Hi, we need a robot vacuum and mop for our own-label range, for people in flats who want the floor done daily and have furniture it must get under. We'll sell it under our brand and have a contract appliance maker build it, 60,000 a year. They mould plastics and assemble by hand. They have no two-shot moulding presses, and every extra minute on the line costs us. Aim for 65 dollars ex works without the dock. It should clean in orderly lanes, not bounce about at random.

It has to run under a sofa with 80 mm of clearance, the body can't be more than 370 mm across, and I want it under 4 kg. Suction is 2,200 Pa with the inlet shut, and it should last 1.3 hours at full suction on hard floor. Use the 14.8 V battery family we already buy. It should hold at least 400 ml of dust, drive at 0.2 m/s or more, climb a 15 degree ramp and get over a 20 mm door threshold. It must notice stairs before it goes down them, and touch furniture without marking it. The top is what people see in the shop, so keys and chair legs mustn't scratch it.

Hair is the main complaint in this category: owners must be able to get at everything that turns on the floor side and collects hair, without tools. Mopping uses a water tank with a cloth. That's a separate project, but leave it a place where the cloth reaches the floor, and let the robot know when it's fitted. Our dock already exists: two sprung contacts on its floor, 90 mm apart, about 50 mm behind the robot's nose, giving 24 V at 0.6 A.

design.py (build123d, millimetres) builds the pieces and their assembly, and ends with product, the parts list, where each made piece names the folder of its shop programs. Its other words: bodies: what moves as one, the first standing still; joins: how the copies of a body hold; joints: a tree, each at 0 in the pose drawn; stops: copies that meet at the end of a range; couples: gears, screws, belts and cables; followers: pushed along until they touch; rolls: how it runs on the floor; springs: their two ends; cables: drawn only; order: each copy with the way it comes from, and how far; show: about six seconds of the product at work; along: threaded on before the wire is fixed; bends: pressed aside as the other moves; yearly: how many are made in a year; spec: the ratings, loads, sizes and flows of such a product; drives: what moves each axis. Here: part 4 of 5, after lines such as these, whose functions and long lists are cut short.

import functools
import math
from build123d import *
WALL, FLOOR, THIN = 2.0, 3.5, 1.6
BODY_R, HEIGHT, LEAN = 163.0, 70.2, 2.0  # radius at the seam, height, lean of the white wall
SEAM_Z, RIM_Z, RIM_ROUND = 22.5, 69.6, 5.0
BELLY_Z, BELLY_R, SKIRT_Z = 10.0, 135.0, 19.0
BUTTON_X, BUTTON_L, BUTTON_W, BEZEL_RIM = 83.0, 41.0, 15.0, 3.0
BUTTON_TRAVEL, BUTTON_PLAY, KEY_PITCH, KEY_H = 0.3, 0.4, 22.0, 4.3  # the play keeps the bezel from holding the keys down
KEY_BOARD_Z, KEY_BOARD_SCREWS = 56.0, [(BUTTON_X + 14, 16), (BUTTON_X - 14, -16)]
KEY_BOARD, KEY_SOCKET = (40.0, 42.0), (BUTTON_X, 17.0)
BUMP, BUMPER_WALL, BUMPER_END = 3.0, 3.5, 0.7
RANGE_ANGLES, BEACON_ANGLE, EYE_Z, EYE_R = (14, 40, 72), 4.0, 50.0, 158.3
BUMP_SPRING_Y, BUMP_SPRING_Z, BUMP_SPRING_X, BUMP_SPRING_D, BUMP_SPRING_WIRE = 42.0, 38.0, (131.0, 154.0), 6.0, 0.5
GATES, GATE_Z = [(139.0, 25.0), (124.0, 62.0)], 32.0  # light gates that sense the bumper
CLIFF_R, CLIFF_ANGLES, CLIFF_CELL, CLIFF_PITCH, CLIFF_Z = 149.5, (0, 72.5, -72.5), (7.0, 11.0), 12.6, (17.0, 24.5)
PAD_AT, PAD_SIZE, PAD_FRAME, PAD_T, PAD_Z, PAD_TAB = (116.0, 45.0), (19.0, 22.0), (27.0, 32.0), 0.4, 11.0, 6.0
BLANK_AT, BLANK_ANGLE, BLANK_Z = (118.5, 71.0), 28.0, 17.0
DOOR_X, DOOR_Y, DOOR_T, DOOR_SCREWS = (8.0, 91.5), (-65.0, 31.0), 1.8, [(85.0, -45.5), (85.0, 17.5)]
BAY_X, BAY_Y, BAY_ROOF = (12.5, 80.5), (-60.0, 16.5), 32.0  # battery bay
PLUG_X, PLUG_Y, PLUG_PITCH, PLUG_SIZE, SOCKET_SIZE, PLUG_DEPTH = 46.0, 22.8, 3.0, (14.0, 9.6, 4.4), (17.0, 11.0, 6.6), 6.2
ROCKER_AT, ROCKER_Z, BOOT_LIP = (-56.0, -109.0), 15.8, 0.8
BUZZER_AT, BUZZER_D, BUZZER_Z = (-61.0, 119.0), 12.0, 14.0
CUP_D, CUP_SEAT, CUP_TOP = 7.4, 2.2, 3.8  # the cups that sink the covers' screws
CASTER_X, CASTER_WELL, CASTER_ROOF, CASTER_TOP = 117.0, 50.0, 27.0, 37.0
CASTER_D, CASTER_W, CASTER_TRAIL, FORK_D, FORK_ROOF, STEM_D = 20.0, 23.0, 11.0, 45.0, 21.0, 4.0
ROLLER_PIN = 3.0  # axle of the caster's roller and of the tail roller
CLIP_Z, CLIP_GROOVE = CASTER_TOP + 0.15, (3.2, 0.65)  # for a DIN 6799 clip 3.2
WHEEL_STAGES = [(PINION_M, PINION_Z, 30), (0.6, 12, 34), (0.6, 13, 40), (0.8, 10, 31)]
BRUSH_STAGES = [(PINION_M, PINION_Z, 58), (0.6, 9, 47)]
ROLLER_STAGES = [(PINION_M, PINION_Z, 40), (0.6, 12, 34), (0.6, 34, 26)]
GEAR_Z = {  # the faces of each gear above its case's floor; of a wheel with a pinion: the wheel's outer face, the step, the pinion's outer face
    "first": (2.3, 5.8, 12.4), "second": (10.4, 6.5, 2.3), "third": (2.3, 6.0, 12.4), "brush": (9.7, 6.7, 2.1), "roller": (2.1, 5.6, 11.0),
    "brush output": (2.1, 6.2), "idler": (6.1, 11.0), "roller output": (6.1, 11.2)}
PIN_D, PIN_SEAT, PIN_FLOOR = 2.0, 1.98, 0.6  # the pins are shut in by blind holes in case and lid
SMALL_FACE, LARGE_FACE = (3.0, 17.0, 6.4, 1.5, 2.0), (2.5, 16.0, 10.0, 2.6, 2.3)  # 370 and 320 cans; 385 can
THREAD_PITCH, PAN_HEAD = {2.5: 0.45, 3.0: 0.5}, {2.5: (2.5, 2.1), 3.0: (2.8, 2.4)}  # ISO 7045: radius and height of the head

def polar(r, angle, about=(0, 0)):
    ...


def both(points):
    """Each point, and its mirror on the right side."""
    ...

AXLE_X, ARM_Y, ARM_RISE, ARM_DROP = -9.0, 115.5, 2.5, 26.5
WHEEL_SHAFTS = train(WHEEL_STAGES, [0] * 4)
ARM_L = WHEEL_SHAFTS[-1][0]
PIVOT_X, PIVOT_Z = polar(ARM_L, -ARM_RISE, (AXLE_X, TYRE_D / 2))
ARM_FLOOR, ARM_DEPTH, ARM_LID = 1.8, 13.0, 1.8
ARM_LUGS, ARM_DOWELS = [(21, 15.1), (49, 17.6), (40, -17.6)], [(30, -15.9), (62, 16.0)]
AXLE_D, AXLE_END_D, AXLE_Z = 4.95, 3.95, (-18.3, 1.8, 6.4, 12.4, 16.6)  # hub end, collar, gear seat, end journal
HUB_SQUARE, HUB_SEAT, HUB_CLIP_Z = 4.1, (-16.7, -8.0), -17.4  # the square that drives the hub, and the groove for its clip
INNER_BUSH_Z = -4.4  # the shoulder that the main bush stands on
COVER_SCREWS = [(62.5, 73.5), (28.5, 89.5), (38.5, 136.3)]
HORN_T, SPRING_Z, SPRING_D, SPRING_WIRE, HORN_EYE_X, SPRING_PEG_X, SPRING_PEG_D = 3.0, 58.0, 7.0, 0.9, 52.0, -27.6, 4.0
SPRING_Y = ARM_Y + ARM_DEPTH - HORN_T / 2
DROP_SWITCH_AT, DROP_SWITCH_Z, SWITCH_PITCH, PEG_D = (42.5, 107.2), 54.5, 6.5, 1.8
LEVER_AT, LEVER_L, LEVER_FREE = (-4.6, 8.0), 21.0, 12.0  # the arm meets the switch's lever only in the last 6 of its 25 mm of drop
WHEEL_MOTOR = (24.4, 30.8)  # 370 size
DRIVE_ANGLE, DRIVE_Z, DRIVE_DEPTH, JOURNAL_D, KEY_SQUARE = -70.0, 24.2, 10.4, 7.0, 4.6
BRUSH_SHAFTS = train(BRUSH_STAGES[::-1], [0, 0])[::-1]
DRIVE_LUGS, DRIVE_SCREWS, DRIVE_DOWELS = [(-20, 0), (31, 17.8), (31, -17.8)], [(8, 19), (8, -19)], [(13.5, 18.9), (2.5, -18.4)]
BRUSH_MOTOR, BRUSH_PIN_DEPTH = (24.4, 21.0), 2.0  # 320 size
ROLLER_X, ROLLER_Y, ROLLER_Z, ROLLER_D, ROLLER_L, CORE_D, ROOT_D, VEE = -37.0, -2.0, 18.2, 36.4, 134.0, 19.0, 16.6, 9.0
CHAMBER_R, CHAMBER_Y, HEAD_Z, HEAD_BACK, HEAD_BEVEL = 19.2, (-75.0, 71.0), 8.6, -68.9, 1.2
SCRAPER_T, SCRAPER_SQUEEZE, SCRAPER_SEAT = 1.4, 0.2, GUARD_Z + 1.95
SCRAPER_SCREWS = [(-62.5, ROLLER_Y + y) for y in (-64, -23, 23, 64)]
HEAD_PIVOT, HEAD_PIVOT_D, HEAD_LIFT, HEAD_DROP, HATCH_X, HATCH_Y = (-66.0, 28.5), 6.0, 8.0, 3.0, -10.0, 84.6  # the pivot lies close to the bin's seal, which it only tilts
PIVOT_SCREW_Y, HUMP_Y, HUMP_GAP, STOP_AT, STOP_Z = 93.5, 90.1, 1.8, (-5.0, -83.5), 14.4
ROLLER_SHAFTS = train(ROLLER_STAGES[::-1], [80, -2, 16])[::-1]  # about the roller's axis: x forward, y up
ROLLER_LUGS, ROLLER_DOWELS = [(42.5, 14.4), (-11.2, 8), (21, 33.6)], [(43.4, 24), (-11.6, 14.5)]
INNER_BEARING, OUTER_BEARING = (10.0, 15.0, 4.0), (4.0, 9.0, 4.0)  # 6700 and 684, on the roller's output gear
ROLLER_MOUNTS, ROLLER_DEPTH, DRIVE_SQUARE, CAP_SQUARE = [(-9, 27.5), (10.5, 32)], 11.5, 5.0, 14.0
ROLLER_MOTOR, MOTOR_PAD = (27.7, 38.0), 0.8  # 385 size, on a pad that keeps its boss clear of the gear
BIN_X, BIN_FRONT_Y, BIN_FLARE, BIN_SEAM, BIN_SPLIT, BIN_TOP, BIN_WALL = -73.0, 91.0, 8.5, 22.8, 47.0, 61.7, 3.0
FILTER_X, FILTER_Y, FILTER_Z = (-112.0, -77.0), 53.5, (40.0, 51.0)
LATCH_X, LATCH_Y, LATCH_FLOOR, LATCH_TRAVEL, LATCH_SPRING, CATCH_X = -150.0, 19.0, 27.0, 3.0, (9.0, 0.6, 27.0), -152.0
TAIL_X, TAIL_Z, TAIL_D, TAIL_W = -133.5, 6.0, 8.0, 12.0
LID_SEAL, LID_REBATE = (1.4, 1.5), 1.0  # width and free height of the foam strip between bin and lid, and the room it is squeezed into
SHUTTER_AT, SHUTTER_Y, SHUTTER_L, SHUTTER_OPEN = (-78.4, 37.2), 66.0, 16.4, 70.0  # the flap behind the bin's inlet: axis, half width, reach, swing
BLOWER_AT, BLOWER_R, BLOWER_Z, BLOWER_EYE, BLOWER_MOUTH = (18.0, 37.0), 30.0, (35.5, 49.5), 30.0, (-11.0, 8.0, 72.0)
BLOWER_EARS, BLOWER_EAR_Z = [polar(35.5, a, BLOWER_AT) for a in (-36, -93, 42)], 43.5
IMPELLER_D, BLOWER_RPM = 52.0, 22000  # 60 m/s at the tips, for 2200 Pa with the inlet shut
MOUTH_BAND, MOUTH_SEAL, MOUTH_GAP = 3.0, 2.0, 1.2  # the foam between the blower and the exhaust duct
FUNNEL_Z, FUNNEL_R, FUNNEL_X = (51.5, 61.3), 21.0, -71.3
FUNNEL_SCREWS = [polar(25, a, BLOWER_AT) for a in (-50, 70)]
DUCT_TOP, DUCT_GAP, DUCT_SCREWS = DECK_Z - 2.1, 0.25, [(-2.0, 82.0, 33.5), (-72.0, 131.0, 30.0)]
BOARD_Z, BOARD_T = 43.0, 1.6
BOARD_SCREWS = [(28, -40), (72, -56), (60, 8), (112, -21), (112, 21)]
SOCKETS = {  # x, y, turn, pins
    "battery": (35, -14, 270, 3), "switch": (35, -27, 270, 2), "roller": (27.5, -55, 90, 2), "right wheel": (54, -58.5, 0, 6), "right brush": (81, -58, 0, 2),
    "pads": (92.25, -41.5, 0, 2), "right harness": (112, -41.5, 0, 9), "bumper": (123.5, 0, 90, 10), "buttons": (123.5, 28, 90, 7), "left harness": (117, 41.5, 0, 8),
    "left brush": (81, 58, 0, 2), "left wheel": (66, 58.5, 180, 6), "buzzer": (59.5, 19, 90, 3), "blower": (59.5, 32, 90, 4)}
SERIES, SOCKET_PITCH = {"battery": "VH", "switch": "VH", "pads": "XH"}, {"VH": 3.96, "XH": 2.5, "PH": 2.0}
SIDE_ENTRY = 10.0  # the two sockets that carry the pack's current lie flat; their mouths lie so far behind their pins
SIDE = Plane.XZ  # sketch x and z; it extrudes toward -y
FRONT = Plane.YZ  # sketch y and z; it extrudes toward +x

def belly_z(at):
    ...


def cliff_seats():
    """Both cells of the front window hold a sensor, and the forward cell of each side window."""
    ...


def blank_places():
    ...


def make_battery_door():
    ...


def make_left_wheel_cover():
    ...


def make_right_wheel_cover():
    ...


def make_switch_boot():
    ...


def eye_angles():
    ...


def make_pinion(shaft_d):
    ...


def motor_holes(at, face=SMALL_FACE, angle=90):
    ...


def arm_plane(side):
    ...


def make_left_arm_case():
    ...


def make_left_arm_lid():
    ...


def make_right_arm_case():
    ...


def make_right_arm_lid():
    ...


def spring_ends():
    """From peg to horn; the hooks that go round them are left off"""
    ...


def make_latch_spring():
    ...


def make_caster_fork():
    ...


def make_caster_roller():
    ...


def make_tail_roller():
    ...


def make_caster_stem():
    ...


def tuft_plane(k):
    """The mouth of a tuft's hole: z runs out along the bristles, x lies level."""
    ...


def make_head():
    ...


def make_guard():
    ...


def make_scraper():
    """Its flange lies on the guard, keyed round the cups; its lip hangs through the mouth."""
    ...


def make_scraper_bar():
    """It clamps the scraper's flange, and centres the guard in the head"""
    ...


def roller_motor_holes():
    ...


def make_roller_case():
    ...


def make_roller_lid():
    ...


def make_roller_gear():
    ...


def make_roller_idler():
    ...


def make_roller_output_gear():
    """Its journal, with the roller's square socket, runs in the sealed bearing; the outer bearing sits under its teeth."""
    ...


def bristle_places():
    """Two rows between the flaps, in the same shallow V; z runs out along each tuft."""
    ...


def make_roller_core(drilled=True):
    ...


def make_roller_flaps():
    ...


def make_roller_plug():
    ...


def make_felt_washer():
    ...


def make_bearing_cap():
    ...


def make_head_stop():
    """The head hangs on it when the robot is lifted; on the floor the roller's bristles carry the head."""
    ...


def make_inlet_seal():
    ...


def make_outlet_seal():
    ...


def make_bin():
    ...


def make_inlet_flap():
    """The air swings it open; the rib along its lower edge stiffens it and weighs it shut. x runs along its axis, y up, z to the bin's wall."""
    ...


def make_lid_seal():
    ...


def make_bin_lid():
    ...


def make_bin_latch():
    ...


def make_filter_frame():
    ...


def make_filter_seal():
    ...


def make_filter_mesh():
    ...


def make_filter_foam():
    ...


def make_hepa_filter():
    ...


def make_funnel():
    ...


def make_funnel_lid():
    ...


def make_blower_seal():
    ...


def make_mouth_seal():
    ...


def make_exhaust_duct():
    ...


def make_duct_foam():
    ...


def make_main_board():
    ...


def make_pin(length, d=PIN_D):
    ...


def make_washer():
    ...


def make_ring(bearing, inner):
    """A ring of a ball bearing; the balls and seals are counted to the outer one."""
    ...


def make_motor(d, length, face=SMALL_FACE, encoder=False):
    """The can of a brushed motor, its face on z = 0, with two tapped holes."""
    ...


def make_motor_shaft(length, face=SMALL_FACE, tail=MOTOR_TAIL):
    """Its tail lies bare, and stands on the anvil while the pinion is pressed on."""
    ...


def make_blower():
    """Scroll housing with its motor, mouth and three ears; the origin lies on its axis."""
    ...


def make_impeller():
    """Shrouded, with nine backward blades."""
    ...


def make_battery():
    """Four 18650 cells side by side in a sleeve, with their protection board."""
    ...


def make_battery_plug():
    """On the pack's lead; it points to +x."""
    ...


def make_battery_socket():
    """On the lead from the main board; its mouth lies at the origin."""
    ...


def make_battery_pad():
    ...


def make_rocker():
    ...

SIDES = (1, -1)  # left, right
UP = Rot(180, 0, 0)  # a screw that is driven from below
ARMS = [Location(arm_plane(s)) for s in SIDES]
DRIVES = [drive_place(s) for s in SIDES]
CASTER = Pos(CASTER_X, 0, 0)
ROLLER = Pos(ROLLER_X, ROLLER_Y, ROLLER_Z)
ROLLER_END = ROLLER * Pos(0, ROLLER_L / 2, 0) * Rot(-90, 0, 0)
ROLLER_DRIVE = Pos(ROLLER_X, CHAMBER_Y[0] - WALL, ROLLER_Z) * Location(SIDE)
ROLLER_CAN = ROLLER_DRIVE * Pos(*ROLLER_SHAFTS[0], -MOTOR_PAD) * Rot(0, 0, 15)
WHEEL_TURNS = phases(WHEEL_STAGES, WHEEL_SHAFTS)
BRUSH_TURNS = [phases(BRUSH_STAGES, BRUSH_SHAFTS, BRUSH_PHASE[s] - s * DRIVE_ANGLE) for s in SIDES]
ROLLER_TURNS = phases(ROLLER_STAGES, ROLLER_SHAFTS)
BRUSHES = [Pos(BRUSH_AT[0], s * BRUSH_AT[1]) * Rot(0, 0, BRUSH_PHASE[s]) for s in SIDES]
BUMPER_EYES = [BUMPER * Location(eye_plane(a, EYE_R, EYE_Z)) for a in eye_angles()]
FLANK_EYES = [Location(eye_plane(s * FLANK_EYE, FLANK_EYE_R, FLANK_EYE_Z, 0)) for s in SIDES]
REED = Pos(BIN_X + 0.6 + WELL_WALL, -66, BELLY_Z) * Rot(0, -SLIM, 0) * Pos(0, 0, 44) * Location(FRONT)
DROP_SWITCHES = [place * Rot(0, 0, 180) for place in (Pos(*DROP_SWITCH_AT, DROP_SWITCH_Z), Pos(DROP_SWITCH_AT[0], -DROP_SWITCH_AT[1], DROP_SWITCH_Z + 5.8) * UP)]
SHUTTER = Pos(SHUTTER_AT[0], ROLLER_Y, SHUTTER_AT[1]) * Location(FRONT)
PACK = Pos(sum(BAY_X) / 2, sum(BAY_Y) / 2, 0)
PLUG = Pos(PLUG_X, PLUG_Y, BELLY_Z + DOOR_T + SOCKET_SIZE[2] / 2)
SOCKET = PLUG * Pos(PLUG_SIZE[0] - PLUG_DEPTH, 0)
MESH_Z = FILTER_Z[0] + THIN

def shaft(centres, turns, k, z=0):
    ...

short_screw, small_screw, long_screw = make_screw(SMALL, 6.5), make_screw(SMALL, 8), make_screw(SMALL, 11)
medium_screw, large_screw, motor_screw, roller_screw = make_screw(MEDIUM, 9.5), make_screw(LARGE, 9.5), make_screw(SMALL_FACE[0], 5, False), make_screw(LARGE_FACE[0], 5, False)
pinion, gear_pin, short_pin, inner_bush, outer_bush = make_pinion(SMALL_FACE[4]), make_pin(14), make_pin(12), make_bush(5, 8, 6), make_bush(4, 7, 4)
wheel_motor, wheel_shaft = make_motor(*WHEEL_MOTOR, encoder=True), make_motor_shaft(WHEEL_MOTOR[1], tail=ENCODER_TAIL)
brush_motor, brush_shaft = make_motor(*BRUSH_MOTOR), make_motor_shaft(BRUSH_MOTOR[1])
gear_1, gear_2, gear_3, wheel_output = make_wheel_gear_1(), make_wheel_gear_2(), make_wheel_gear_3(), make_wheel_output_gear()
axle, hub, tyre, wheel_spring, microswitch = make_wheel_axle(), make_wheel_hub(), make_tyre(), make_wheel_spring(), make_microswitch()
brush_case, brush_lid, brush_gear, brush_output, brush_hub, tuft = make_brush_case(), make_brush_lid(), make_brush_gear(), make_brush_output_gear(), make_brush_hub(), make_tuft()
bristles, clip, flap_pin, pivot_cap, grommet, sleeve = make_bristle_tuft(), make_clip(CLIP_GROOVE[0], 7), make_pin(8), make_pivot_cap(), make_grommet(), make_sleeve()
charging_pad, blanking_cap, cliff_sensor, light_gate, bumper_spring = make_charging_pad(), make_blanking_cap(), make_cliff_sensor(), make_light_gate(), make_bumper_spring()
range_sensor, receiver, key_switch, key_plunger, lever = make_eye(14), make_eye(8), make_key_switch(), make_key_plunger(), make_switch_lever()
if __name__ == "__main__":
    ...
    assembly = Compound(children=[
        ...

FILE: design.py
        Pos(*ROCKER_AT, ROCKER_Z - BOOT_LIP) * Rot(0, 0, 90) * UP * make_rocker(),  # Power switch-1
        Pos(*ROCKER_AT, ROCKER_Z - BOOT_LIP) * make_switch_boot(),  # Switch boot-1
        *[Pos(*at, PAD_Z) * charging_pad for at in both([PAD_AT])],  # Charging pad
        *[place * Pos(0, 0, BLANK_Z) * blanking_cap for place in blank_places()],  # Blanking cap
        PACK * Pos(0, 0, BAY_ROOF - 9.65) * make_battery(),  # Battery-1
        PLUG * make_battery_plug(),  # Battery plug-1
        SOCKET * make_battery_socket(),  # Battery socket-1
        PACK * Pos(0, 0, BELLY_Z + DOOR_T) * make_battery_pad(),  # Battery foam-1
        Pos() * make_battery_door(),  # Battery door-1
        *[Pos(*at, BELLY_Z + CUP_SEAT) * UP * short_screw for at in DOOR_SCREWS],  # Door screw
        Pos(0, 0, BOARD_Z) * make_main_board(),  # Main board-1
        *[Pos(*at, BOARD_Z + BOARD_T) * medium_screw for at in BOARD_SCREWS],  # Board screw
        CASTER * make_caster_fork(),  # Caster fork-1
        CASTER * make_caster_stem(),  # Caster stem-1
        CASTER * Pos(0, 0, CLIP_Z + 0.02) * clip,  # Caster clip-1
        CASTER * Pos(-CASTER_TRAIL, 0, CASTER_D / 2) * Location(SIDE) * make_caster_roller(),  # Caster roller-1
        CASTER * Pos(-CASTER_TRAIL, 14, CASTER_D / 2) * Location(SIDE) * make_pin(28, ROLLER_PIN),  # Caster pin-1
        ARMS[0] * make_left_arm_case(),  # Left arm case-1
        ARMS[1] * make_right_arm_case(),  # Right arm case-1
        ARMS[0] * make_left_arm_lid(),  # Left arm lid-1
        ARMS[1] * make_right_arm_lid(),  # Right arm lid-1
        *[arm * Pos(at[0], s * at[1], ARM_DEPTH + ARM_LID) * small_screw for s, arm in zip(SIDES, ARMS) for at in ARM_LUGS],  # Arm screw
        *[arm * Rot(0, 0, 90 - 90 * s) * wheel_motor for s, arm in zip(SIDES, ARMS)],  # Wheel motor
        *[arm * wheel_shaft for arm in ARMS],  # Wheel motor shaft
        *[arm * Pos(*at, ARM_FLOOR) * motor_screw for arm in ARMS for at in motor_holes((0, 0))],  # Wheel motor screw
        *[arm * shaft(WHEEL_SHAFTS, WHEEL_TURNS, 0, 2.1) * pinion for arm in ARMS],  # Pinion
        *[arm * Pos(*at, PIN_FLOOR) * gear_pin for arm in ARMS for at in WHEEL_SHAFTS[1:4]],  # Gear pin
        *[arm * shaft(WHEEL_SHAFTS, WHEEL_TURNS, 1) * gear_1 for arm in ARMS],  # First wheel gear
        *[arm * shaft(WHEEL_SHAFTS, WHEEL_TURNS, 2) * gear_2 for arm in ARMS],  # Second wheel gear
        *[arm * shaft(WHEEL_SHAFTS, WHEEL_TURNS, 3) * gear_3 for arm in ARMS],  # Third wheel gear
        *[arm * Pos(ARM_L, 0) * wheel_output for arm in ARMS],  # Wheel output gear
        *[arm * Pos(ARM_L, 0, INNER_BUSH_Z) * inner_bush for arm in ARMS],  # Inner bush
        *[arm * Pos(ARM_L, 0, AXLE_Z[4] - 4) * outer_bush for arm in ARMS],  # Outer bush
        *[arm * Pos(ARM_L, 0) * axle for arm in ARMS],  # Wheel axle
        *[arm * Pos(ARM_L, 0) * hub for arm in ARMS],  # Wheel hub
        *[arm * Pos(ARM_L, 0) * tyre for arm in ARMS],  # Tyre
        *[arm * Pos(ARM_L, 0, HUB_CLIP_Z + 0.03) * clip for arm in ARMS],  # Hub clip
        *[Pos(spring_ends()[0], s * SPRING_Y, SPRING_Z) * Location(FRONT) * wheel_spring for s in SIDES],  # Wheel spring
        *[place * microswitch for place in DROP_SWITCHES],  # Drop switch
        *[place * lever for place in DROP_SWITCHES],  # Drop lever
        *[Pos(*at, DROP_SWITCH_Z + 5.8) * long_screw for at in both([DROP_SWITCH_AT])],  # Switch screw
        Pos() * make_left_wheel_cover(),  # Left wheel cover-1
        Pos() * make_right_wheel_cover(),  # Right wheel cover-1
        *[Pos(*at, belly_z(at) + CUP_SEAT) * UP * short_screw for at in both(COVER_SCREWS)],  # Cover screw
        *[drive * brush_case for drive in DRIVES],  # Brush gear case
        *[drive * brush_lid for drive in DRIVES],  # Brush gear lid
        *[drive * Pos(*at, DRIVE_DEPTH + THIN) * short_screw for drive in DRIVES for at in DRIVE_SCREWS],  # Brush lid screw
        *[drive * Pos(*at, DRIVE_DEPTH + THIN) * medium_screw for drive in DRIVES for at in DRIVE_LUGS],  # Brush drive screw
        *[drive * Pos(*BRUSH_SHAFTS[0], DRIVE_DEPTH + THIN) * UP * brush_motor for drive in DRIVES],  # Brush motor
        *[drive * Pos(*BRUSH_SHAFTS[0], DRIVE_DEPTH + THIN) * UP * brush_shaft for drive in DRIVES],  # Brush motor shaft
        *[drive * Pos(*at, DRIVE_DEPTH) * UP * motor_screw for drive in DRIVES for at in motor_holes(BRUSH_SHAFTS[0])],  # Brush motor screw
        *[drive * shaft(BRUSH_SHAFTS, turns, 0, 6.1) * pinion for drive, turns in zip(DRIVES, BRUSH_TURNS)],  # Pinion
        *[drive * Pos(*BRUSH_SHAFTS[1], -BRUSH_PIN_DEPTH) * gear_pin for drive in DRIVES],  # Brush gear pin
        *[drive * shaft(BRUSH_SHAFTS, turns, 1) * brush_gear for drive, turns in zip(DRIVES, BRUSH_TURNS)],  # Brush gear
        *[drive * shaft(BRUSH_SHAFTS, turns, 2) * brush_output for drive, turns in zip(DRIVES, BRUSH_TURNS)],  # Brush output gear
        *[brush * brush_hub for brush in BRUSHES],  # Side brush hub
        *[brush * Location(tuft_plane(k)) * tuft for brush in BRUSHES for k in range(3)],  # Side brush tuft
        Pos() * make_head(),  # Cleaning head-1
        Pos() * make_guard(),  # Roller guard-1
        Pos() * make_scraper(),  # Scraper-1
        Pos() * make_scraper_bar(),  # Scraper bar-1
        *[Pos(*at, SCRAPER_SEAT) * UP * short_screw for at in SCRAPER_SCREWS],  # Scraper screw
        ROLLER_DRIVE * make_roller_case(),  # Roller gear case-1
        ROLLER_DRIVE * make_roller_lid(),  # Roller gear lid-1
        *[ROLLER_DRIVE * Pos(*at, ROLLER_DEPTH + THIN) * small_screw for at in ROLLER_LUGS],  # Roller lid screw
        *[ROLLER_DRIVE * Pos(*at, -2.7) * UP * small_screw for at in ROLLER_MOUNTS],  # Roller case screw
        ROLLER_CAN * make_motor(*ROLLER_MOTOR, LARGE_FACE),  # Roller motor-1
        ROLLER_CAN * make_motor_shaft(ROLLER_MOTOR[1], LARGE_FACE),  # Roller motor shaft-1
        *[ROLLER_DRIVE * Pos(*at, THIN) * roller_screw for at in roller_motor_holes()],  # Roller motor screw
        ROLLER_DRIVE * shaft(ROLLER_SHAFTS, ROLLER_TURNS, 0, 2.1) * make_pinion(LARGE_FACE[4]),  # Roller pinion-1
        *[ROLLER_DRIVE * Pos(*at, PIN_FLOOR) * short_pin for at in ROLLER_SHAFTS[1:3]],  # Roller gear pin
        ROLLER_DRIVE * shaft(ROLLER_SHAFTS, ROLLER_TURNS, 1) * make_roller_gear(),  # Roller gear-1
        ROLLER_DRIVE * shaft(ROLLER_SHAFTS, ROLLER_TURNS, 2) * make_roller_idler(),  # Roller idler gear-1
        ROLLER_DRIVE * make_roller_output_gear(),  # Roller output gear-1
        ROLLER_DRIVE * Pos(0, 0, THIN) * make_ring(INNER_BEARING, True),  # Sealed bearing inner ring-1
        ROLLER_DRIVE * Pos(0, 0, THIN) * make_ring(INNER_BEARING, False),  # Sealed bearing outer ring-1
        ROLLER_DRIVE * Pos(0, 0, GEAR_Z["roller output"][1] - OUTER_BEARING[2]) * make_ring(OUTER_BEARING, True),  # Gear bearing inner ring-1
        ROLLER_DRIVE * Pos(0, 0, GEAR_Z["roller output"][1] - OUTER_BEARING[2]) * make_ring(OUTER_BEARING, False),  # Gear bearing outer ring-1
        ROLLER * make_roller_core(),  # Roller core-1
        ROLLER * make_roller_flaps(),  # Roller flap-1
        *[ROLLER * place * bristles for place in bristle_places()],  # Roller bristles
        ROLLER_END * make_roller_plug(),  # Roller plug-1
        ROLLER_END * Pos(0, 0, THIN) * make_felt_washer(),  # Felt washer-1
        ROLLER_END * Pos(0, 0, THIN + 1.1) * make_bearing_cap(),  # Bearing cap-1
        *[Pos(HEAD_PIVOT[0], s * PIVOT_SCREW_Y, HEAD_PIVOT[1] + 3.2) * Rot(0, 0, 90 - 90 * s) * pivot_cap for s in SIDES],  # Pivot cap
        *[Pos(HEAD_PIVOT[0], s * PIVOT_SCREW_Y, HEAD_PIVOT[1] + 3.2 + WALL) * medium_screw for s in SIDES],  # Pivot screw
        Pos(*STOP_AT, STOP_Z) * make_head_stop(),  # Head stop-1
        Pos(*STOP_AT, STOP_Z - WALL) * UP * short_screw,  # Stop screw-1
        Pos(HEAD_BACK - 6, 0, 0) * Location(FRONT) * make_inlet_seal(),  # Inlet seal-1
        Pos(FUNNEL_X - 3, 0, 0) * Location(FRONT) * make_outlet_seal(),  # Outlet seal-1
        Pos(*BLOWER_AT) * make_blower(),  # Blower-1
        Pos(*BLOWER_AT) * make_impeller(),  # Blower impeller-1
        *[Pos(*at, BLOWER_EAR_Z) * grommet for at in BLOWER_EARS],  # Blower grommet
        *[Pos(*at, BLOWER_EAR_Z) * sleeve for at in BLOWER_EARS],  # Grommet sleeve
        *[Pos(*at, BLOWER_EAR_Z + WALL + 1) * medium_screw for at in BLOWER_EARS],  # Blower screw
        Pos(*BLOWER_AT, BLOWER_Z[1]) * make_blower_seal(),  # Blower seal-1
        Pos() * make_funnel(),  # Suction duct-1
        Pos() * make_funnel_lid(),  # Suction duct lid-1
        *[Pos(*at, FUNNEL_Z[0] + 1.5) * short_screw for at in FUNNEL_SCREWS],  # Suction duct screw
        Pos() * make_exhaust_duct(),  # Exhaust duct-1
        Pos(0, BLOWER_MOUTH[2] - MOUTH_GAP + MOUTH_SEAL, 0) * Location(SIDE) * make_mouth_seal(),  # Mouth seal-1
        Pos(0, 0, DUCT_TOP) * make_duct_foam(),  # Exhaust foam-1
        *[Pos(x, y, z + THIN) * medium_screw for x, y, z in DUCT_SCREWS],  # Exhaust duct screw
        Pos() * make_bin(),  # Dust bin-1
        Pos() * make_bin_lid(),  # Bin lid-1
        Pos(0, 0, BIN_SPLIT + LID_REBATE - LID_SEAL[1]) * make_lid_seal(),  # Lid seal-1
        SHUTTER * make_inlet_flap(),  # Inlet flap-1
        *[SHUTTER * Rot(0, 90 * s, 0) * Pos(0, 0, SHUTTER_Y - 5) * flap_pin for s in SIDES],  # Flap pin
        Pos() * make_filter_frame(),  # Filter frame-1
        Pos(0, 0, FILTER_Z[1] - 3) * make_filter_seal(),  # Filter seal-1
        Pos(0, 0, MESH_Z) * make_filter_mesh(),  # Filter mesh-1
        Pos(0, 0, MESH_Z + 0.5) * make_filter_foam(),  # Filter foam-1
        Pos(0, 0, MESH_Z + 2.5) * make_hepa_filter(),  # HEPA filter-1
        Pos() * make_bin_latch(),  # Bin latch-1
        Pos(LATCH_X, 0, LATCH_FLOOR) * make_latch_spring(),  # Latch spring-1
        Pos(LATCH_X, 0, LATCH_FLOOR - WALL - 0.5) * make_washer(),  # Latch washer-1
        Pos(LATCH_X, 0, LATCH_FLOOR - WALL - 0.5) * UP * large_screw,  # Latch screw-1
        Pos(TAIL_X, 0, TAIL_Z) * Location(SIDE) * make_tail_roller(),  # Tail roller-1
        Pos(TAIL_X, 8, TAIL_Z) * Location(SIDE) * make_pin(16, ROLLER_PIN),  # Tail pin-1
    ])


# ---------------------------------------------------------------- product

WHITE, BLACK, GREY, IVORY, SMOKE, BLUE = "#f4f6f6 plastic", "#19191b plastic", "#c9cac6 plastic", "#ece8da plastic", "#1c1418 plastic", "#27506b plastic"
ACETAL, SPRING_STEEL = "acetal (POM)", "spring steel"
X, Y, Z, BACK, RIGHT, DOWN = [1, 0, 0], [0, 1, 0], [0, 0, 1], [-1, 0, 0], [0, -1, 0], [0, 0, -1]


def made(material, finish, *names, **more):
    return {name: {"folder": name.lower().replace(" ", "_"), "material": material, "finish": finish, **more} for name in names}


def bought(what, *names, **more):
    return {name: {"bought": what, **more} for name in names}


def motor(name, what, grams, face=SMALL_FACE):
    threads = [{"male": False, "d": face[0], "pitch": THREAD_PITCH[face[0]], "from": [*at, 0], "to": [*at, -4]} for at in motor_holes((0, 0), face)]
    return {**bought(what, name, finish="zinc steel", material="steel", grams=grams - 1, threads=threads), **bought(what, name + " shaft", finish="steel", material="steel", grams=0.9)}


def copies(name, first, count=1):
    return [f"{name}-{k}" for k in range(first, first + count)]


def point(place, x=0, y=0, z=0):
    return [round(v, 3) for v in (place * Pos(x, y, z)).position]


def heading(place):
    return [round(v, 5) for v in Plane(place).z_dir]


def put(what, way=Z, travel=70, **more):
    return {"put": [what] if isinstance(what, str) else what, "from": way, "travel": travel, **more}


def hinge(name, on, at, axis, **more):
    return {"name": name, "type": "hinge", "on": on, "moves": name, "at": at, "axis": axis, **more}


def reduction(stages):
    return math.prod(large / small for _, small, large in stages)


bodies, joins, joints, couples, followers, stops, springs, drives, modules = {"frame": ["Chassis-1"]}, [], [], [], [], [], [], [], {}


def gear_train(on, place, axis, stages, centres, names, gears):
    """Hinges and couples of a gear train: names and gears run from the motor's rotor to the output."""
    for name, centre, gear in zip(names, centres, gears):
        joints.append(hinge(name, on, point(place, *centre), axis))
        bodies.setdefault(name, []).append(gear)
    for k, (_, small, large) in list(enumerate(stages))[::-1]:
        couples.append({"follows": names[k], "drive": names[k + 1], "ratio": -large / small, "between": [gears[k], gears[k + 1]]})


for n, s, side in ((1, 1, "left"), (2, -1, "right")):
    # wheel module
    arm, wheel, case, lid, cover = f"{side} arm", f"{side} wheel", *(f"{side.title()} {piece}-1" for piece in ("arm case", "arm lid", "wheel cover"))
    pins, lid_screws, motor_screws, out, inward = copies("Gear pin", 3 * n - 2, 3), copies("Arm screw", 3 * n - 2, 3), copies("Wheel motor screw", 2 * n - 1, 2), [0, s, 0], [0, -s, 0]
    pivot = [PIVOT_X, s * ARM_Y, PIVOT_Z]
    bodies[arm] = [case, lid, f"Wheel motor-{n}", f"Inner bush-{n}", f"Outer bush-{n}", *pins, *lid_screws, *motor_screws]
    joints.append(hinge(arm, "frame", pivot, RIGHT, range=[0, ARM_DROP], lifted=True))
    stops += [{"joint": arm, "at": 0, "between": [case, "Chassis-1"]}, {"joint": arm, "at": ARM_DROP, "between": [lid, cover]}]
    sensor = f"{side} drop switch"
    bodies[sensor] = [f"Drop lever-{n}"]
    joints.append(hinge(sensor, "frame", point(DROP_SWITCHES[n - 1], *LEVER_AT), [0, 0, s], range=[0, LEVER_FREE]))
    followers.append({"joint": sensor, "between": [f"Drop lever-{n}", case], "toward": -1})
    springs.append({"copy": f"Wheel spring-{n}", "from": ["frame", [spring_ends()[0], s * SPRING_Y, SPRING_Z]], "to": [arm, [spring_ends()[1], s * SPRING_Y, SPRING_Z]]})
    gears = [f"{name}-{n}" for name in ("Pinion", "First wheel gear", "Second wheel gear", "Third wheel gear", "Wheel output gear")]
    gear_train(arm, ARMS[n - 1], Y, WHEEL_STAGES, WHEEL_SHAFTS, [f"{wheel} rotor", *(f"{wheel} gear {k}" for k in (1, 2, 3)), wheel], gears)
    bodies[f"{wheel} rotor"].append(f"Wheel motor shaft-{n}")
    bodies[wheel] += [f"Wheel axle-{n}", f"Wheel hub-{n}", f"Tyre-{n}", f"Hub clip-{n}"]
    drives.append({"joint": wheel, "by": [f"Wheel motor-{n}", f"Wheel motor shaft-{n}"], "rated": 0.2, "peak": 0.8, "speed": round(6 * 6500 / reduction(WHEEL_STAGES))})
    joins += [[a, b, "press"] for a, b in (*((pin, case) for pin in pins), (f"Inner bush-{n}", case), (f"Outer bush-{n}", lid), (gears[0], f"Wheel motor shaft-{n}"),
                                           (gears[4], f"Wheel axle-{n}"))]
    joins.append([f"Tyre-{n}", f"Wheel hub-{n}", "overmould"])
    modules[arm] = [
        {"group": f"{wheel} motor", "steps": [{"put": [f"Wheel motor-{n}", f"Wheel motor shaft-{n}"]}, put(gears[0], out, 10)]},
        {"group": f"{arm} lid", "steps": [{"put": [lid]}, put(f"Outer bush-{n}", inward, 10)]},
        {"group": f"{side} tyre", "steps": [{"put": [f"Wheel hub-{n}"]}, put(f"Tyre-{n}", inward, 25)]},  # the tyre is moulded on, not pushed on
        {"group": arm, "steps": [{"put": [case]}, put(f"Inner bush-{n}", out, 20), put(pins, out, 20), put(f"@{wheel} motor", inward, 20), put(motor_screws, out, 20), put(f"Wheel axle-{n}", out, 35),
                                 put([gears[1], gears[3]], out, 20), put(gears[2], out, 20), put(gears[4], out, 20), put(f"@{arm} lid", out, 15), put(lid_screws, out, 15), put(f"@{side} tyre", inward, 25),
                                 {"put": [f"Hub clip-{n}"], "path": [[round(-5 * v, 3) for v in arm_plane(s).x_dir], [0, -10 * s, 0]]}]},
        put(f"@{arm}", DOWN, 70, turn={"at": pivot, "axis": RIGHT, "angle": 8}), put(cover, DOWN, 30), put([f"Cover screw-{k + n}" for k in (0, 2, 4)], DOWN, 20),
        put(f"Wheel spring-{n}", Z, 20), put([f"Drop switch-{n}", f"Drop lever-{n}"], Z, 20), put(f"Switch screw-{n}", Z, 20)]
    # side brush
    brush, case, lid, tufts = f"{side} brush", f"Brush gear case-{n}", f"Brush gear lid-{n}", copies("Side brush tuft", 3 * n - 2, 3)
    gears = [f"Pinion-{n + 2}", f"Brush gear-{n}", f"Brush output gear-{n}"]
    gear_train("frame", DRIVES[n - 1], Z, BRUSH_STAGES, BRUSH_SHAFTS, [f"{brush} rotor", f"{brush} gear", brush], gears)
    bodies[f"{brush} rotor"].append(f"Brush motor shaft-{n}")
    bodies[brush] += [f"Side brush hub-{n}", *tufts]
    drives.append({"joint": brush, "by": [f"Brush motor-{n}", f"Brush motor shaft-{n}"], "rated": 0.035, "peak": 0.12, "speed": round(6 * 5200 / reduction(BRUSH_STAGES))})
    joins += [[a, b, "press"] for a, b in ((f"Brush gear pin-{n}", case), (gears[0], f"Brush motor shaft-{n}"))]
    joins += [[f"Side brush hub-{n}", gears[2], "snap"], *([t, f"Side brush hub-{n}", "press"] for t in tufts)]
    modules[f"{brush} drive"] = [
        {"group": f"{brush} motor", "steps": [{"put": [f"Brush motor-{n}", f"Brush motor shaft-{n}"]}, put(gears[0], DOWN, 10), put(lid, DOWN, 15), put(copies("Brush motor screw", 2 * n - 1, 2), DOWN, 15)]},
        {"group": f"{brush} drive", "steps": [{"put": [case]}, put(f"Brush gear pin-{n}", Z, 20), put(gears[2], Z, 35), put(gears[1], Z, 20), put(f"@{brush} motor", Z, 20),
                                              put(copies("Brush lid screw", 2 * n - 1, 2), Z, 15)]},
        put(f"@{brush} drive"), put(copies("Brush drive screw", 3 * n - 2, 3), Z, 40)]
    modules[brush] = [
        {"group": brush, "steps": [{"put": [f"Side brush hub-{n}"]}, *(put(t, heading(BRUSHES[n - 1] * Location(tuft_plane(k))), 12) for k, t in enumerate(tufts))]}, put(f"@{brush}", DOWN, 20)]
    springs.append({"copy": f"Bumper spring-{n}", "from": ["frame", [BUMP_SPRING_X[0], s * BUMP_SPRING_Y, BUMP_SPRING_Z]], "to": ["bumper", [BUMP_SPRING_X[1], s * BUMP_SPRING_Y, BUMP_SPRING_Z]]})

roller_tufts = copies("Roller bristles", 1, len(bristle_places()))
bodies.update({
    "head": ["Cleaning head-1", "Roller guard-1", "Scraper-1", "Scraper bar-1", *copies("Scraper screw", 1, 4), "Roller gear case-1", "Roller gear lid-1", *copies("Roller lid screw", 1, 3), *copies("Roller case screw", 1, 2),
             "Roller motor-1", *copies("Roller motor screw", 1, 2), *copies("Roller gear pin", 1, 2), "Sealed bearing outer ring-1", "Gear bearing inner ring-1", "Bearing cap-1", "Inlet seal-1"],
    "roller": ["Roller core-1", "Roller flap-1", *roller_tufts, "Roller plug-1", "Felt washer-1", "Sealed bearing inner ring-1", "Gear bearing outer ring-1"], "roller rotor": ["Roller motor shaft-1"],
    "blower": ["Blower impeller-1"], "caster": ["Caster fork-1", "Caster stem-1", "Caster clip-1", "Caster pin-1"], "caster roller": ["Caster roller-1"],
    "bumper": ["Bumper-1", "Bumper window-1", "Rub strip-1", "Left bumper rim-1", "Right bumper rim-1", *copies("Rim screw", 1, 8), *copies("Range sensor", 1, 6), *copies("Beacon receiver", 1, 2)],
    "button": ["Button-1", *copies("Key plunger", 1, 2)],
    "inlet flap": ["Inlet flap-1"],
    "bin": ["Dust bin-1", "Bin lid-1", "Lid seal-1", *copies("Flap pin", 1, 2), "Filter frame-1", "Filter seal-1", "Filter mesh-1", "Filter foam-1", "HEPA filter-1", "Tail pin-1", "Latch spring-1"], "latch": ["Bin latch-1", "Latch washer-1", "Latch screw-1"], "tail roller": ["Tail roller-1"]})
joints += [
    hinge("head", "frame", [HEAD_PIVOT[0], 0, HEAD_PIVOT[1]], RIGHT, range=[-HEAD_DROP, HEAD_LIFT], holds_by="load", lifted=True),
    hinge("blower", "frame", [*BLOWER_AT, BLOWER_Z[0]], Z), hinge("caster", "frame", [CASTER_X, 0, CASTER_ROOF], Z), hinge("caster roller", "caster", [CASTER_X - CASTER_TRAIL, 0, CASTER_D / 2], Y),
    # a knock on one side, to some 80 degrees off the nose, swings the bumper about its far peg and works that side's light gates
    {"name": "bumper", "type": "slide", "on": "frame", "moves": "bumper", "at": [BODY_R, 0, SEAM_Z], "axis": BACK, "range": [0, BUMP]},
    # the button also rocks, so that each end works its own key, and the keys' plungers stay down when it lifts in its play
    {"name": "button", "type": "slide", "on": "frame", "moves": "button", "at": [BUTTON_X, 0, HEIGHT], "axis": DOWN, "range": [-BUTTON_PLAY, BUTTON_TRAVEL], "holds_by": ["Key plunger-1", "Key switch-1"]},
    {"name": "bin", "type": "slide", "on": "frame", "moves": "bin", "at": [BIN_X, 0, SEAM_Z], "axis": BACK, "range": [0, 100], "comes_out": True, "after": {"latch": LATCH_TRAVEL}},
    {"name": "latch", "type": "slide", "on": "bin", "moves": "latch", "at": [LATCH_X, 0, BIN_SPLIT], "axis": DOWN, "range": [0, LATCH_TRAVEL]},
    hinge("tail roller", "bin", [TAIL_X, 0, TAIL_Z], Y), hinge("inlet flap", "bin", point(SHUTTER), Y, range=[0, SHUTTER_OPEN], holds_by="load")]

gear_train("head", ROLLER_DRIVE, Y, ROLLER_STAGES, ROLLER_SHAFTS, ["roller rotor", "roller gear", "roller idler", "roller"], ["Roller pinion-1", "Roller gear-1", "Roller idler gear-1", "Roller output gear-1"])
stops += [{"joint": "head", "at": -HEAD_DROP, "between": ["Roller gear case-1", "Head stop-1"]}, {"joint": "bumper", "at": 0, "between": ["Left bumper rim-1", "Chassis-1"]},
          {"joint": "bumper", "at": BUMP, "between": ["Bumper-1", "Chassis-1"]}, {"joint": "button", "at": -BUTTON_PLAY, "between": ["Button-1", "Bezel-1"]},
          {"joint": "button", "at": BUTTON_TRAVEL, "between": ["Key plunger-1", "Key switch-1"]}, {"joint": "latch", "at": 0, "between": ["Latch washer-1", "Dust bin-1"]},
          {"joint": "latch", "at": LATCH_TRAVEL, "between": ["Bin latch-1", "Dust bin-1"]}, {"joint": "inlet flap", "at": 0, "between": ["Inlet flap-1", "Dust bin-1"]}]
springs.append({"copy": "Latch spring-1", "from": ["bin", [LATCH_X, 0, LATCH_FLOOR]], "to": ["latch", [LATCH_X, 0, LATCH_FLOOR + LATCH_SPRING[2]]]})
drives += [{"joint": "roller", "by": ["Roller motor-1", "Roller motor shaft-1"], "rated": 0.06, "peak": 0.2, "speed": round(6 * 8000 / reduction(ROLLER_STAGES))},
           {"joint": "blower", "by": ["Blower-1", "Blower impeller-1"], "rated": 0.007, "peak": 0.02, "speed": 6 * BLOWER_RPM}]
joins += [[a, b, "press"] for a, b in (
    ("Switch boot-1", "Power switch-1"), ("Caster stem-1", "Caster fork-1"),
    ("Roller pinion-1", "Roller motor shaft-1"), ("Roller gear pin-1", "Roller gear case-1"), ("Roller gear pin-2", "Roller gear case-1"), ("Roller plug-1", "Roller core-1"), ("Filter seal-1", "Bin lid-1"),
    ("Sealed bearing outer ring-1", "Roller gear case-1"), ("Sealed bearing inner ring-1", "Roller output gear-1"), ("Gear bearing outer ring-1", "Roller output gear-1"), *((c, "Roller core-1") for c in roller_tufts))]
joins.append(["Roller flap-1", "Roller core-1", "overmould"])
# The top plate and the foam pieces stick by elastic adhesive tape, whose thickness is left out
joins += [[a, b, "glue"] for a, b in (
    *((c, "Upper shell-1") for c in ("Top plate-1", "Left flank window-1", "Right flank window-1")), *((c, "Chassis-1") for c in copies("Beacon receiver", 3, 2)),
    *((c, "Bumper-1") for c in ("Bumper window-1", "Rub strip-1", *copies("Range sensor", 1, 6), *copies("Beacon receiver", 1, 2))), ("Lid seal-1", "Bin lid-1"), ("Mouth seal-1", "Blower-1"),
    ("Bezel-1", "Top plate-1"), ("Buzzer-1", "Chassis-1"), ("Tank sensor-1", "Chassis-1"), ("Battery foam-1", "Battery door-1"), ("Inlet seal-1", "Cleaning head-1"), ("Outlet seal-1", "Suction duct-1"), ("Blower seal-1", "Blower-1"), ("Exhaust foam-1", "Exhaust duct-1"),
    *((c, "Filter frame-1") for c in ("Filter mesh-1", "Filter seal-1")))]  # sponge and HEPA filter lift out of the frame, and the lid's ribs hold them down
joins += [[a, b, "snap"] for a, b in (*((c, "Chassis-1") for c in ("Power switch-1", *copies("Cliff sensor", 1, 4))), ("Caster pin-1", "Caster fork-1"), *((c, "Dust bin-1") for c in ("Tail pin-1", *copies("Flap pin", 1, 2))), ("Roller guard-1", "Cleaning head-1"), ("Bin lid-1", "Dust bin-1"))]
joins.append(["Battery socket-1", "Battery door-1", "rests"])  # the mated pair hangs on its leads in the niche, and the door shuts it in
joins.append(["Suction duct lid-1", "Suction duct-1", "weld"])  # ultrasonic; the energy director, which melts away, is left off
joins += [[c, "Chassis-1", "stake"] for c in copies("Charging pad", 1, 2)]  # their tabs are folded over, not upset
joins += [*([c, "Chassis-1", "stake"] for c in copies("Blanking cap", 1, 2)), *([c, "Button board-1", "solder"] for c in copies("Key switch", 1, 2))]

# The cables are plugged in before the upper shell goes on; the shell's one lead, to the button board, has a loop that lets the shell stand on edge beside the robot
order = [
    {"put": ["Chassis-1"]}, put(copies("Charging pad", 1, 2), DOWN, 15), put(copies("Blanking cap", 1, 2), DOWN, 15), put(copies("Cliff sensor", 1, 4)), put("Buzzer-1"), put(copies("Beacon receiver", 3, 2)),
    {"group": "power switch", "steps": [{"put": ["Power switch-1"]}, put("Switch boot-1", DOWN, 15)]}, put("@power switch", DOWN, 30), put("Head stop-1"), put("Stop screw-1", DOWN, 15),
    {"group": "caster roller", "steps": [{"put": ["Caster roller-1"]}, put("Caster pin-1", Y, 30)]},
    {"group": "caster", "steps": [{"put": ["Caster fork-1"]}, put("Caster stem-1", DOWN, 40), put("@caster roller", DOWN, 25)]}, put("@caster", DOWN, 40), put("Caster clip-1", BACK, 10),
    *modules["left brush drive"], *modules["right brush drive"], *modules["left arm"], *modules["right arm"],
    {"group": "roller motor", "steps": [{"put": ["Roller motor-1", "Roller motor shaft-1"]}, put("Roller pinion-1", RIGHT, 10)]},
    {"group": "roller output", "steps": [{"put": ["Roller output gear-1"]}, put(["Gear bearing inner ring-1", "Gear bearing outer ring-1"], RIGHT, 10)]},
    {"group": "roller drive", "steps": [{"put": ["Roller gear case-1"]}, put(["Sealed bearing inner ring-1", "Sealed bearing outer ring-1"], RIGHT, 15),
                                        put(copies("Roller gear pin", 1, 2), RIGHT, 20), put("@roller motor", Y, 15), put(copies("Roller motor screw", 1, 2), RIGHT, 20),
                                        put("Roller gear-1", RIGHT, 20), put("@roller output", RIGHT, 20), put("Roller idler gear-1", RIGHT, 20), put("Roller gear lid-1", RIGHT, 10), put(copies("Roller lid screw", 1, 3), RIGHT, 15)]},
    {"group": "head", "steps": [{"put": ["Cleaning head-1"]}, put("@roller drive", RIGHT, 50), put(copies("Roller case screw", 1, 2), Y, 15)]},
    put("@head"), put(copies("Pivot cap", 1, 2)), put(copies("Pivot screw", 1, 2)), put("Inlet seal-1", BACK, 100), put("Tank sensor-1", X, 10),
    put("Exhaust duct-1"), put(copies("Exhaust duct screw", 1, 2)), put("Exhaust foam-1", Z, 10),
    {"group": "blower", "steps": [{"put": ["Blower-1", "Blower impeller-1"]}, put(copies("Blower grommet", 1, 3), Z, 10), put(copies("Grommet sleeve", 1, 3), Z, 10), put("Blower seal-1", Z, 10), put("Mouth seal-1", Y, 10)]},
    {"put": ["@blower"], "path": [[0, -0.9, 0], [0, 0, 60]]}, put(copies("Blower screw", 1, 3)),
    {"group": "suction duct", "steps": [{"put": ["Suction duct-1"]}, put("Suction duct lid-1", Z, 10), put("Outlet seal-1", BACK, 10)]}, put("@suction duct", Z, 30), put(copies("Suction duct screw", 1, 2), Z, 30),
    put(copies("Bumper sensor", 1, 4)), put(copies("Sensor screw", 1, 4)), put("Main board-1"), put(copies("Board screw", 1, 5)), put(copies("Bumper spring", 1, 2)),
    {"group": "bumper", "steps": [{"put": ["Bumper-1"]}, put("Bumper window-1", X, 30), put("Rub strip-1", X, 30),
                                  *(put(c, heading(place), 15) for c, place in zip(copies("Beacon receiver", 1, 2) + copies("Range sensor", 1, 6), BUMPER_EYES))]},
    put("@bumper", X, 170), put("Left bumper rim-1", DOWN, 25), put("Right bumper rim-1", DOWN, 25), put(copies("Rim screw", 1, 8), DOWN, 20),
    {"group": "filter", "steps": [{"put": ["Filter frame-1"]}, put("Filter mesh-1", Z, 15), put("Filter foam-1", Z, 15), put("HEPA filter-1", Z, 15), put("Filter seal-1", Z, 10)]},
    {"group": "bin lid", "steps": [{"put": ["Bin lid-1"]}, put("@filter", DOWN, 45), put("Lid seal-1", DOWN, 35)]},
    {"group": "inlet flap", "steps": [{"put": ["Inlet flap-1"]}, put("Flap pin-1", Y, 10), put("Flap pin-2", RIGHT, 10)]},
    {"group": "tail roller", "steps": [{"put": ["Tail roller-1"]}, put("Tail pin-1", Y, 20)]},
    {"group": "bin", "steps": [{"put": ["Dust bin-1"]}, put("@tail roller", DOWN, 15), put("@inlet flap", Z, 35), put("Latch spring-1", Z, 30), put("Bin latch-1", Z, 40), put("Latch washer-1", DOWN, 25), put("Latch screw-1", DOWN, 30), put("@bin lid", Z, 30)]},
    put("@bin", BACK, 110),
    {"group": "button board", "steps": [{"put": ["Button board-1"]}, *(put([f"Key switch-{n}", f"Key plunger-{n}"], Z, 10) for n in (1, 2))]},
    {"group": "upper shell", "steps": [{"put": ["Upper shell-1"]}, put("Left flank window-1", Y, 20), put("Right flank window-1", RIGHT, 20),
                                       put("Top plate-1", Z, 10), put("Bezel-1", Z, 10), put("Button-1", DOWN, 20), put("@button board", DOWN, 20), put(copies("Button board screw", 1, 2), DOWN, 20)]},
    put("@upper shell", Z, 60), put(copies("Shell screw", 1, 8), DOWN, 60),
    put("Battery-1", DOWN, 35), put(["Battery plug-1", "Battery socket-1"], DOWN, 15),  # mated by hand below the belly, and tucked in
    {"group": "battery door", "steps": [{"put": ["Battery door-1"]}, put("Battery foam-1", Z, 10)]},
    {"put": ["@battery door"], "turn": {"at": [DOOR_X[0], 0, BELLY_Z], "axis": Y, "angle": 25}, "path": [[0, 0, -20]]}, put(copies("Door screw", 1, 2), DOWN, 15),
    {"group": "roller", "steps": [{"put": ["Roller core-1"]}, put("Roller flap-1", in_place="poured"),  # moulded on
                                  *(put(roller_tufts[k:k + 2], heading(place), 10) for k, place in list(enumerate(bristle_places()))[::2]),
                                  put("Roller plug-1", Y, 15), put("Felt washer-1", Y, 10), put("Bearing cap-1", Y, 10)]},
    {"put": ["@roller"], "path": [[0, 4.1, 0], [0, 0, -40]]},
    {"group": "guard", "steps": [{"put": ["Roller guard-1"]}, put("Scraper-1", Z, 15), put("Scraper bar-1", Z, 10), put(copies("Scraper screw", 1, 4), DOWN, 15)]},
    {"put": ["@guard"], "turn": {"at": [ROLLER_X + CHAMBER_R + WALL + 0.35, 0, HEAD_Z + 2.05], "axis": RIGHT, "angle": 15}, "path": [[1, 0, 0], [0, 0, -25]]},
    *modules["left brush"], *modules["right brush"]]

# Supply rails
#   pack, 14.8 V (16.8 V full), 3.5 A at most in work: protection board, plug under the door, 5 A fuse, rocker switch, which cuts every drive
#   dock, 24 V 0.6 A: charging pads, series diode, and an LT3652HV charger that needs no controller: it wakes a flat pack, holds 0.62 A and 16.8 V, and watches the pack's thermistor
#   5 V, 0.6 A: AP63205 from the pack or the dock, through a diode each, for the buzzer and the next rail; 3.3 V, 0.4 A: AMS1117, for controller, gyroscope and radio, and through a switch for the sensors
# Drivers and inputs, each with its cable to the socket of that name
#   wheel motors: a DRV8870 bridge each, limited to 1.2 A; encoder on a timer's capture input; drop switch, closed until the wheel hangs, on a port ("left wheel", "right wheel")
#   roller motor (cut at 2.2 A) and side brush motors (0.4 A): AO3400A low-side switches with shunts ("roller", "left brush", "right brush")
#   blower, 1.4 A and 1.9 A while it starts: its own driver, with a PWM line and a speed line ("blower")
#   cliff sensors on analogue inputs, read lit and dark as a timer pulses their emitters; bumper gates, flank receivers and tank sensor on ports ("left harness", "right harness")
#   range sensors and front receivers on ports ("bumper"); keys and lamps ("buttons"); buzzer on a transistor ("buzzer")
# A sensor's or switch's supply, emitter and return cores are drawn in one sheath with its signal core
cables = []
RED, DARK, YELLOW, PALE = "red plastic", "black plastic", "yellow plastic", "white plastic"


def cable(d, finish, start, *way, to, on="frame", carried=1):
    """From start, a point and a direction, by the points of the way into a pin of a socket; so many points ride on the body "on"."""
    x, y, turn, pins = SOCKETS[to[0]]
    series = SERIES.get(to[0], "PH")
    behind, top, way_in = (SIDE_ENTRY, 4.5, X) if series == "VH" else (0, 8, DOWN)
    points = [Vector(p) for p in (start[0], *way, (*polar(SOCKET_PITCH[series] * (to[1] - (pins + 1) / 2), turn, (x - behind, y)), BOARD_Z + BOARD_T + top))]
    ways = [Vector(start[1]), *((b - a).normalized() + (c - b).normalized() for a, b, c in zip(points, points[1:], points[2:])), Vector(way_in)]
    cables.append({"d": d, "finish": finish, "through": [[on if k < carried else "frame", [round(v, 2) for v in p], [round(v, 3) for v in w.normalized()]] for k, (p, w) in enumerate(zip(points, ways))]})


def ribbon(d, finishes, across, start, *way, to, **more):
    """Cores side by side, each to the next pin."""
    for k, finish in enumerate(finishes):
        aside = Vector(across) * d * (k - (len(finishes) - 1) / 2)
        cable(d, finish, (Vector(start[0]) + aside, start[1]), *(Vector(p) + aside for p in way), to=(to[0], to[1] + k), **more)


for pin, finish in ((1, DARK), (2, PALE), (3, RED)):
    k = pin - 2
    # the pack's lead is 50 long, and the board's has a loop of 90 over the bay, so that the mated pair comes right out of its niche
    along = [(76, 12 + 1.2 * k, 14.2 + 1.1 * k), (47, 14.4 - 1.2 * k, 13.9 - 1.1 * k), (41.3 - 1.5 * k, 18.6, 15.1)]
    cables.append({"d": 1.5, "finish": finish, "through": [["frame", [round(v, 2) for v in p], way] for p, way in zip((*along, point(PLUG, y=PLUG_PITCH * k)), (BACK, BACK, Y, X))]})
    cable(1.5, finish, (point(SOCKET, SOCKET_SIZE[0], PLUG_PITCH * k), X), (75.6, 24.2 + 1.9 * k, 22), (73.5 + 2 * k, 22.5, 33), (73 + 1.7 * k, 11, 38), (73 + 1.7 * k, -36, 38), (63, -46 - 1.7 * k, 38),
          (52 - 1.7 * k, -36, 38), (44 - 1.2 * k, -22 + 1.2 * k, 38), (14, -17 + 1.7 * k, 38), (6.5 - 1.5 * k, -15 + 2.5 * k, 43.5), (12, -14 - 3.96 * k, 49.1), to=("battery", pin))
for pin, finish, s in ((1, RED, -1), (2, DARK, 1)):
    cable(1.6, RED, ((ROCKER_AT[0], ROCKER_AT[1] + 3.5 * s, ROCKER_Z - BOOT_LIP + 17), Z), (-54 - s, -95, 47), (-50 - s, -55, 47), (-28, -28 - s, 47), (8, -27 - 2 * s, 49), to=("switch", pin))
    tag = point(ROLLER_CAN, 0, 8 * s, -ROLLER_MOTOR[1] - 3)
    cable(1.3, finish, (tag, Y), (2, -33, tag[2]), (13, -42, 45 + 2 * s), (21, -53 + s, 57), to=("roller", pin), on="head")
cable(1.3, RED, ((PAD_AT[0], -PAD_AT[1] - 8.5, PAD_Z + WALL + PAD_T), Z), (110, -52, 38), (104, -49, 53), (96, -44, 57.5), to=("pads", 1))
cable(1.3, DARK, ((PAD_AT[0], PAD_AT[1] - 8.5, PAD_Z + WALL + PAD_T), Z), (110, 33, 30), (99, 12, 36), (98, -34, 36), (101, -48.5, 43), (98, -45, 56), to=("pads", 2))
ribbon(1.2, (RED, DARK, YELLOW, PALE), Y, ((BLOWER_AT[0] + 15.4, BLOWER_AT[1], 28), X), (47, 35, 30.5), (51.5, 33, 43), (54.5, 32, 57), to=("blower", 1))
cable(2.8, PALE, ((KEY_SOCKET[0], KEY_SOCKET[1] + 2, KEY_BOARD_Z + BOARD_T + 2.2), Y), (92, 29, 59), (106, 17, 55), (106, -8, 53), (96, -14, 52), (78, -18, 52), (70, -26, 52), (78, -34, 52.5),
      (106, -32, 53), (115, -20, 54), (114, 10, 55), (115, 24, 59.5), to=("buttons", 4.5))  # six cores in a sleeve
for pin, finish, aside, bend_x in ((2, DARK, -0.55, 96), (8, YELLOW, 0.55, 108)):  # the tank sensor closes its port to ground
    way = [(-46, -54, 55), (-15, -33, 58.5), (20, -36, 60.5), (60, -41.5, 60), (bend_x, -41.5, 60)]
    cable(1.1, finish, (Vector(point(REED, z=3.5)) + (0, aside), X), *[(x, y + aside, z) for x, y, z in way], to=("right harness", pin))
ribbon(0.9, (RED, DARK), [0.6, 0, 0.8], ((*BUZZER_AT, BUZZER_Z + 8.5), Z), (-55, 124, 27.5), (-41, 132, 28), (-25, 141, 37), (-4.5, 139.6, 44), (30, 142, 38), (58, 142, 35), (78, 132, 40), (79, 105, 46), (73, 70, 58), (66, 30, 60), to=("buzzer", 1))
for n, s, side in ((0, 1, "left"), (1, -1, "right")):
    flip = lambda *points: [(x, s * y, z) for x, y, z in points]
    harness, socket_x = f"{side} harness", SOCKETS[f"{side} wheel"][0]
    ribbon(1.1, (RED, DARK, YELLOW, DARK, PALE), [-s, 0, 0], (point(ARMS[n], 0, 11 * s, -WHEEL_MOTOR[1] - 3), Z), *flip((PIVOT_X + 1, 79, 53), (socket_x - 2, 67, 59.5)), to=(f"{side} wheel", 1), on=f"{side} arm")
    cable(1.4, YELLOW, (point(DROP_SWITCHES[n], 4.5, 8.2, 2.9), [0, -s, 0]), *flip((38, 88, 58), (socket_x - 4, 75, 61), (socket_x + 2, 65, 60)), to=(f"{side} wheel", 6))
    for pin, finish, k in ((1, RED, -s), (2, DARK, s)):
        x, y, z = point(DRIVES[n], BRUSH_SHAFTS[0][0], 8 * k, DRIVE_DEPTH + THIN + BRUSH_MOTOR[1] + 2.5)
        cable(1.1, finish, ((x, y, z), [-0.6, -0.8 * s, 0]), *flip(*([(93, 65, 60.5)] if pin == 2 else []), (81 + 2 * pin, 61.5, 57.5)), to=(f"{side} brush", pin))
    front, flank = (point(cliff_seats()[k], z=CLIFF_Z[1] + 3.5) for k in (n, n + 2))
    cable(1.6, YELLOW, (front, Z), *flip((145, 8, 38), (135, 14, 47), (132, 29, 53), (123 + 2 * s, 40, 58)), to=(harness, 3))
    cable(1.6, YELLOW, (flank, Z), *flip((59, 141, 38), (79.5, 132.5, 40), (92, 108, 43), (114, 86, 48), (118, 62, 55), (115 + 2 * s, 47, 57.5)), to=(harness, 4))
    (x0, y0), (x1, y1) = GATES
    cable(1.4, PALE, ((x0, s * (y0 + 4.25), GATE_Z + 10.5), Z), *flip((134, 35, 53), (123 + 2 * s, 41.5, 57)), to=(harness, 5))
    cable(1.4, PALE, ((x1, s * (y1 - 4.25), GATE_Z + 10.5), Z), *flip((123, 55, 52), (119 + 2 * s, 46.5, 56.5)), to=(harness, 6))
    cable(1.6, DARK, (point(FLANK_EYES[n], z=5.6), heading(FLANK_EYES[n])), *flip((-22, 142, 48), (-4.5, 139.7, 49), (30, 142, 42), (58, 142.5, 40.5), (81, 132, 40.5), (94, 109.5, 43), (115.5, 87.5, 50), (121, 62, 57), (120 + 2 * s, 47, 58.5)), to=(harness, 7))
for angle, place in zip(eye_angles(), BUMPER_EYES):
    lane, s = (BEACON_ANGLE, *RANGE_ANGLES).index(abs(angle)), math.copysign(1, angle)
    z, y = 58.2 + 1.2 * lane, s * (4.8 - 1.2 * lane)
    arc = [(*polar(155.5, s * a, (BUMP, 0)), z) for a in range(int(abs(angle)) - 4, 5, -12)]
    pin = 3.5 + s * (3.5 - lane) if lane else 7.5 + s / 2  # range sensors on pins 1 to 6, receivers on 7 and 8
    cable(1.1, (DARK, YELLOW, RED, PALE)[lane], (point(place, y=4.5, z=1.8), Z), *arc, (151, y, z), (131, y, z), to=("bumper", pin), on="bumper", carried=len(arc) + 2)

product = {
    "name": "Robot vacuum and mop",  # with its dust bin
    "yearly": 60000,
    "pieces": {
        **made("PC-ABS", WHITE, "Upper shell", "Bumper"),
        **made("PC-ABS", BLACK, "Chassis", "Left bumper rim", "Right bumper rim", "Battery door", "Left wheel cover", "Right wheel cover", "Cleaning head", "Roller guard", "Scraper bar", "Roller core", "Wheel hub", "Head stop"),
        **made("PC-ABS", BLACK, "Blanking cap", set=True),
        **made("PC-ABS", BLACK, "Left arm case", "Right arm case", "Left arm lid", "Right arm lid", "Brush gear case", "Brush gear lid", "Roller gear case", "Roller gear lid"),
        **made("ABS", GREY, "Suction duct", "Suction duct lid", "Exhaust duct", "Bin latch", "Inlet flap"),
        **made("ABS", "chrome", "Bezel"),
        **made("ABS", "#0d7fae plastic", "Filter frame"),
        **made("PC", SMOKE, "Bumper window", "Left flank window", "Right flank window"),
        **made("PC", "#c4c8cc plastic", "Button"),
        **made("PC", BLUE, "Dust bin", "Bin lid"),
        **made(ACETAL, IVORY, "Second wheel gear", "Wheel output gear", "Brush gear", "Roller gear", "Roller output gear", "Roller plug"),
        **made("PA6", IVORY, "First wheel gear", "Third wheel gear", "Brush output gear", "Roller idler gear"),
        **made("PA6", BLACK, "Bearing cap"),
        **made(ACETAL, BLACK, "Caster fork", "Pivot cap", "Tail roller"),
        **made("PA6", "#b9bcc0 plastic", "Caster roller", "Side brush hub"),
        **made("TPE", "#55575b plastic", "Tyre"),
        **made("TPE", BLACK, "Scraper"),
        **made("TPU", BLACK, "Rub strip"),
        **made("TPE", "#58595c plastic", "Roller flap"),
        **made("silicone", "#6f8db0 plastic", "Switch boot"),
        **made("foam", "black foam", "Inlet seal", "Outlet seal", "Blower seal", "Mouth seal", "Exhaust foam", "Battery foam", "Filter foam", "Filter seal"),
        **made("felt", "grey felt", "Felt washer"),
        **made("fabric", "grey fabric", "Filter mesh"),
        **made("brass C360", "brass", "Pinion", "Roller pinion"),
        **made("brass C260", "nickel", "Charging pad", set=True),
        **made("cold-heading steel C10C", "zinc steel", "Wheel axle", "Caster stem"),
        **made(SPRING_STEEL, "steel", "Wheel spring", "Bumper spring", "Latch spring"),
        **made("FR4", "green", "Main board", "Button board"),
        **bought("toughened glass disc 304 x 3.2, back-painted, with a cut-out", "Top plate", material="glass", finish="#f1f7f7 paint"),
        **motor("Wheel motor", "370 DC motor 14.4 V 3 W 6500 rpm with knurled shaft, magnetic encoder and suppression capacitors", 62),
        **motor("Brush motor", "320 DC motor 14.4 V 1 W 5200 rpm with knurled shaft and suppression capacitors", 34),
        **motor("Roller motor", "385 DC motor 14.4 V 8 W 8000 rpm with knurled shaft and suppression capacitors", 78, LARGE_FACE),
        **bought("brushless centrifugal blower motor 14.4 V 20 W 2200 Pa 22000 rpm with driver and Hall encoder", "Blower", material="PBT-GF30", finish=BLACK, grams=135),
        **bought("brushless centrifugal blower motor 14.4 V 20 W 2200 Pa 22000 rpm with driver and Hall encoder", "Blower impeller", material="PBT-GF30", finish=GREY, grams=25),
        **bought("lithium-ion battery pack 4S 18650 14.8 V 2.6 Ah with protection board and thermistor", "Battery", finish="#2a6fc0 plastic", grams=213),
        **bought("keyed wire-to-wire connector, 3 poles at 3 mm, 5 A, with latch", "Battery plug", "Battery socket", material="PA6", finish=BLACK, grams=0.9),
        **bought("snap-in rocker switch KCD1 21 x 15, 6 A", "Power switch", material="PA6", finish=BLACK, grams=4),
        **bought("subminiature microswitch 30 V 0.1 A with long hinge lever and return spring", "Drop switch", "Drop lever", material="PBT-GF30", finish=BLACK),
        **bought("tactile switch 6 x 6 x 4.3 with return spring", "Key switch", "Key plunger", material="PA6", finish=BLACK, grams=0.2),
        **bought("slotted photo interrupter 3.3 V", "Bumper sensor", material="PC", finish=BLACK, grams=1.5),
        **bought("reflective infrared floor sensor 3.3 V with separate emitter lead", "Cliff sensor", material="PC", finish=SMOKE, grams=1.5),
        **bought("infrared proximity sensor module 3.3 V", "Range sensor", material="PC", finish=SMOKE, grams=1.5),
        **bought("38 kHz infrared receiver module 3.3 V", "Beacon receiver", material="PC", finish=SMOKE, grams=1),
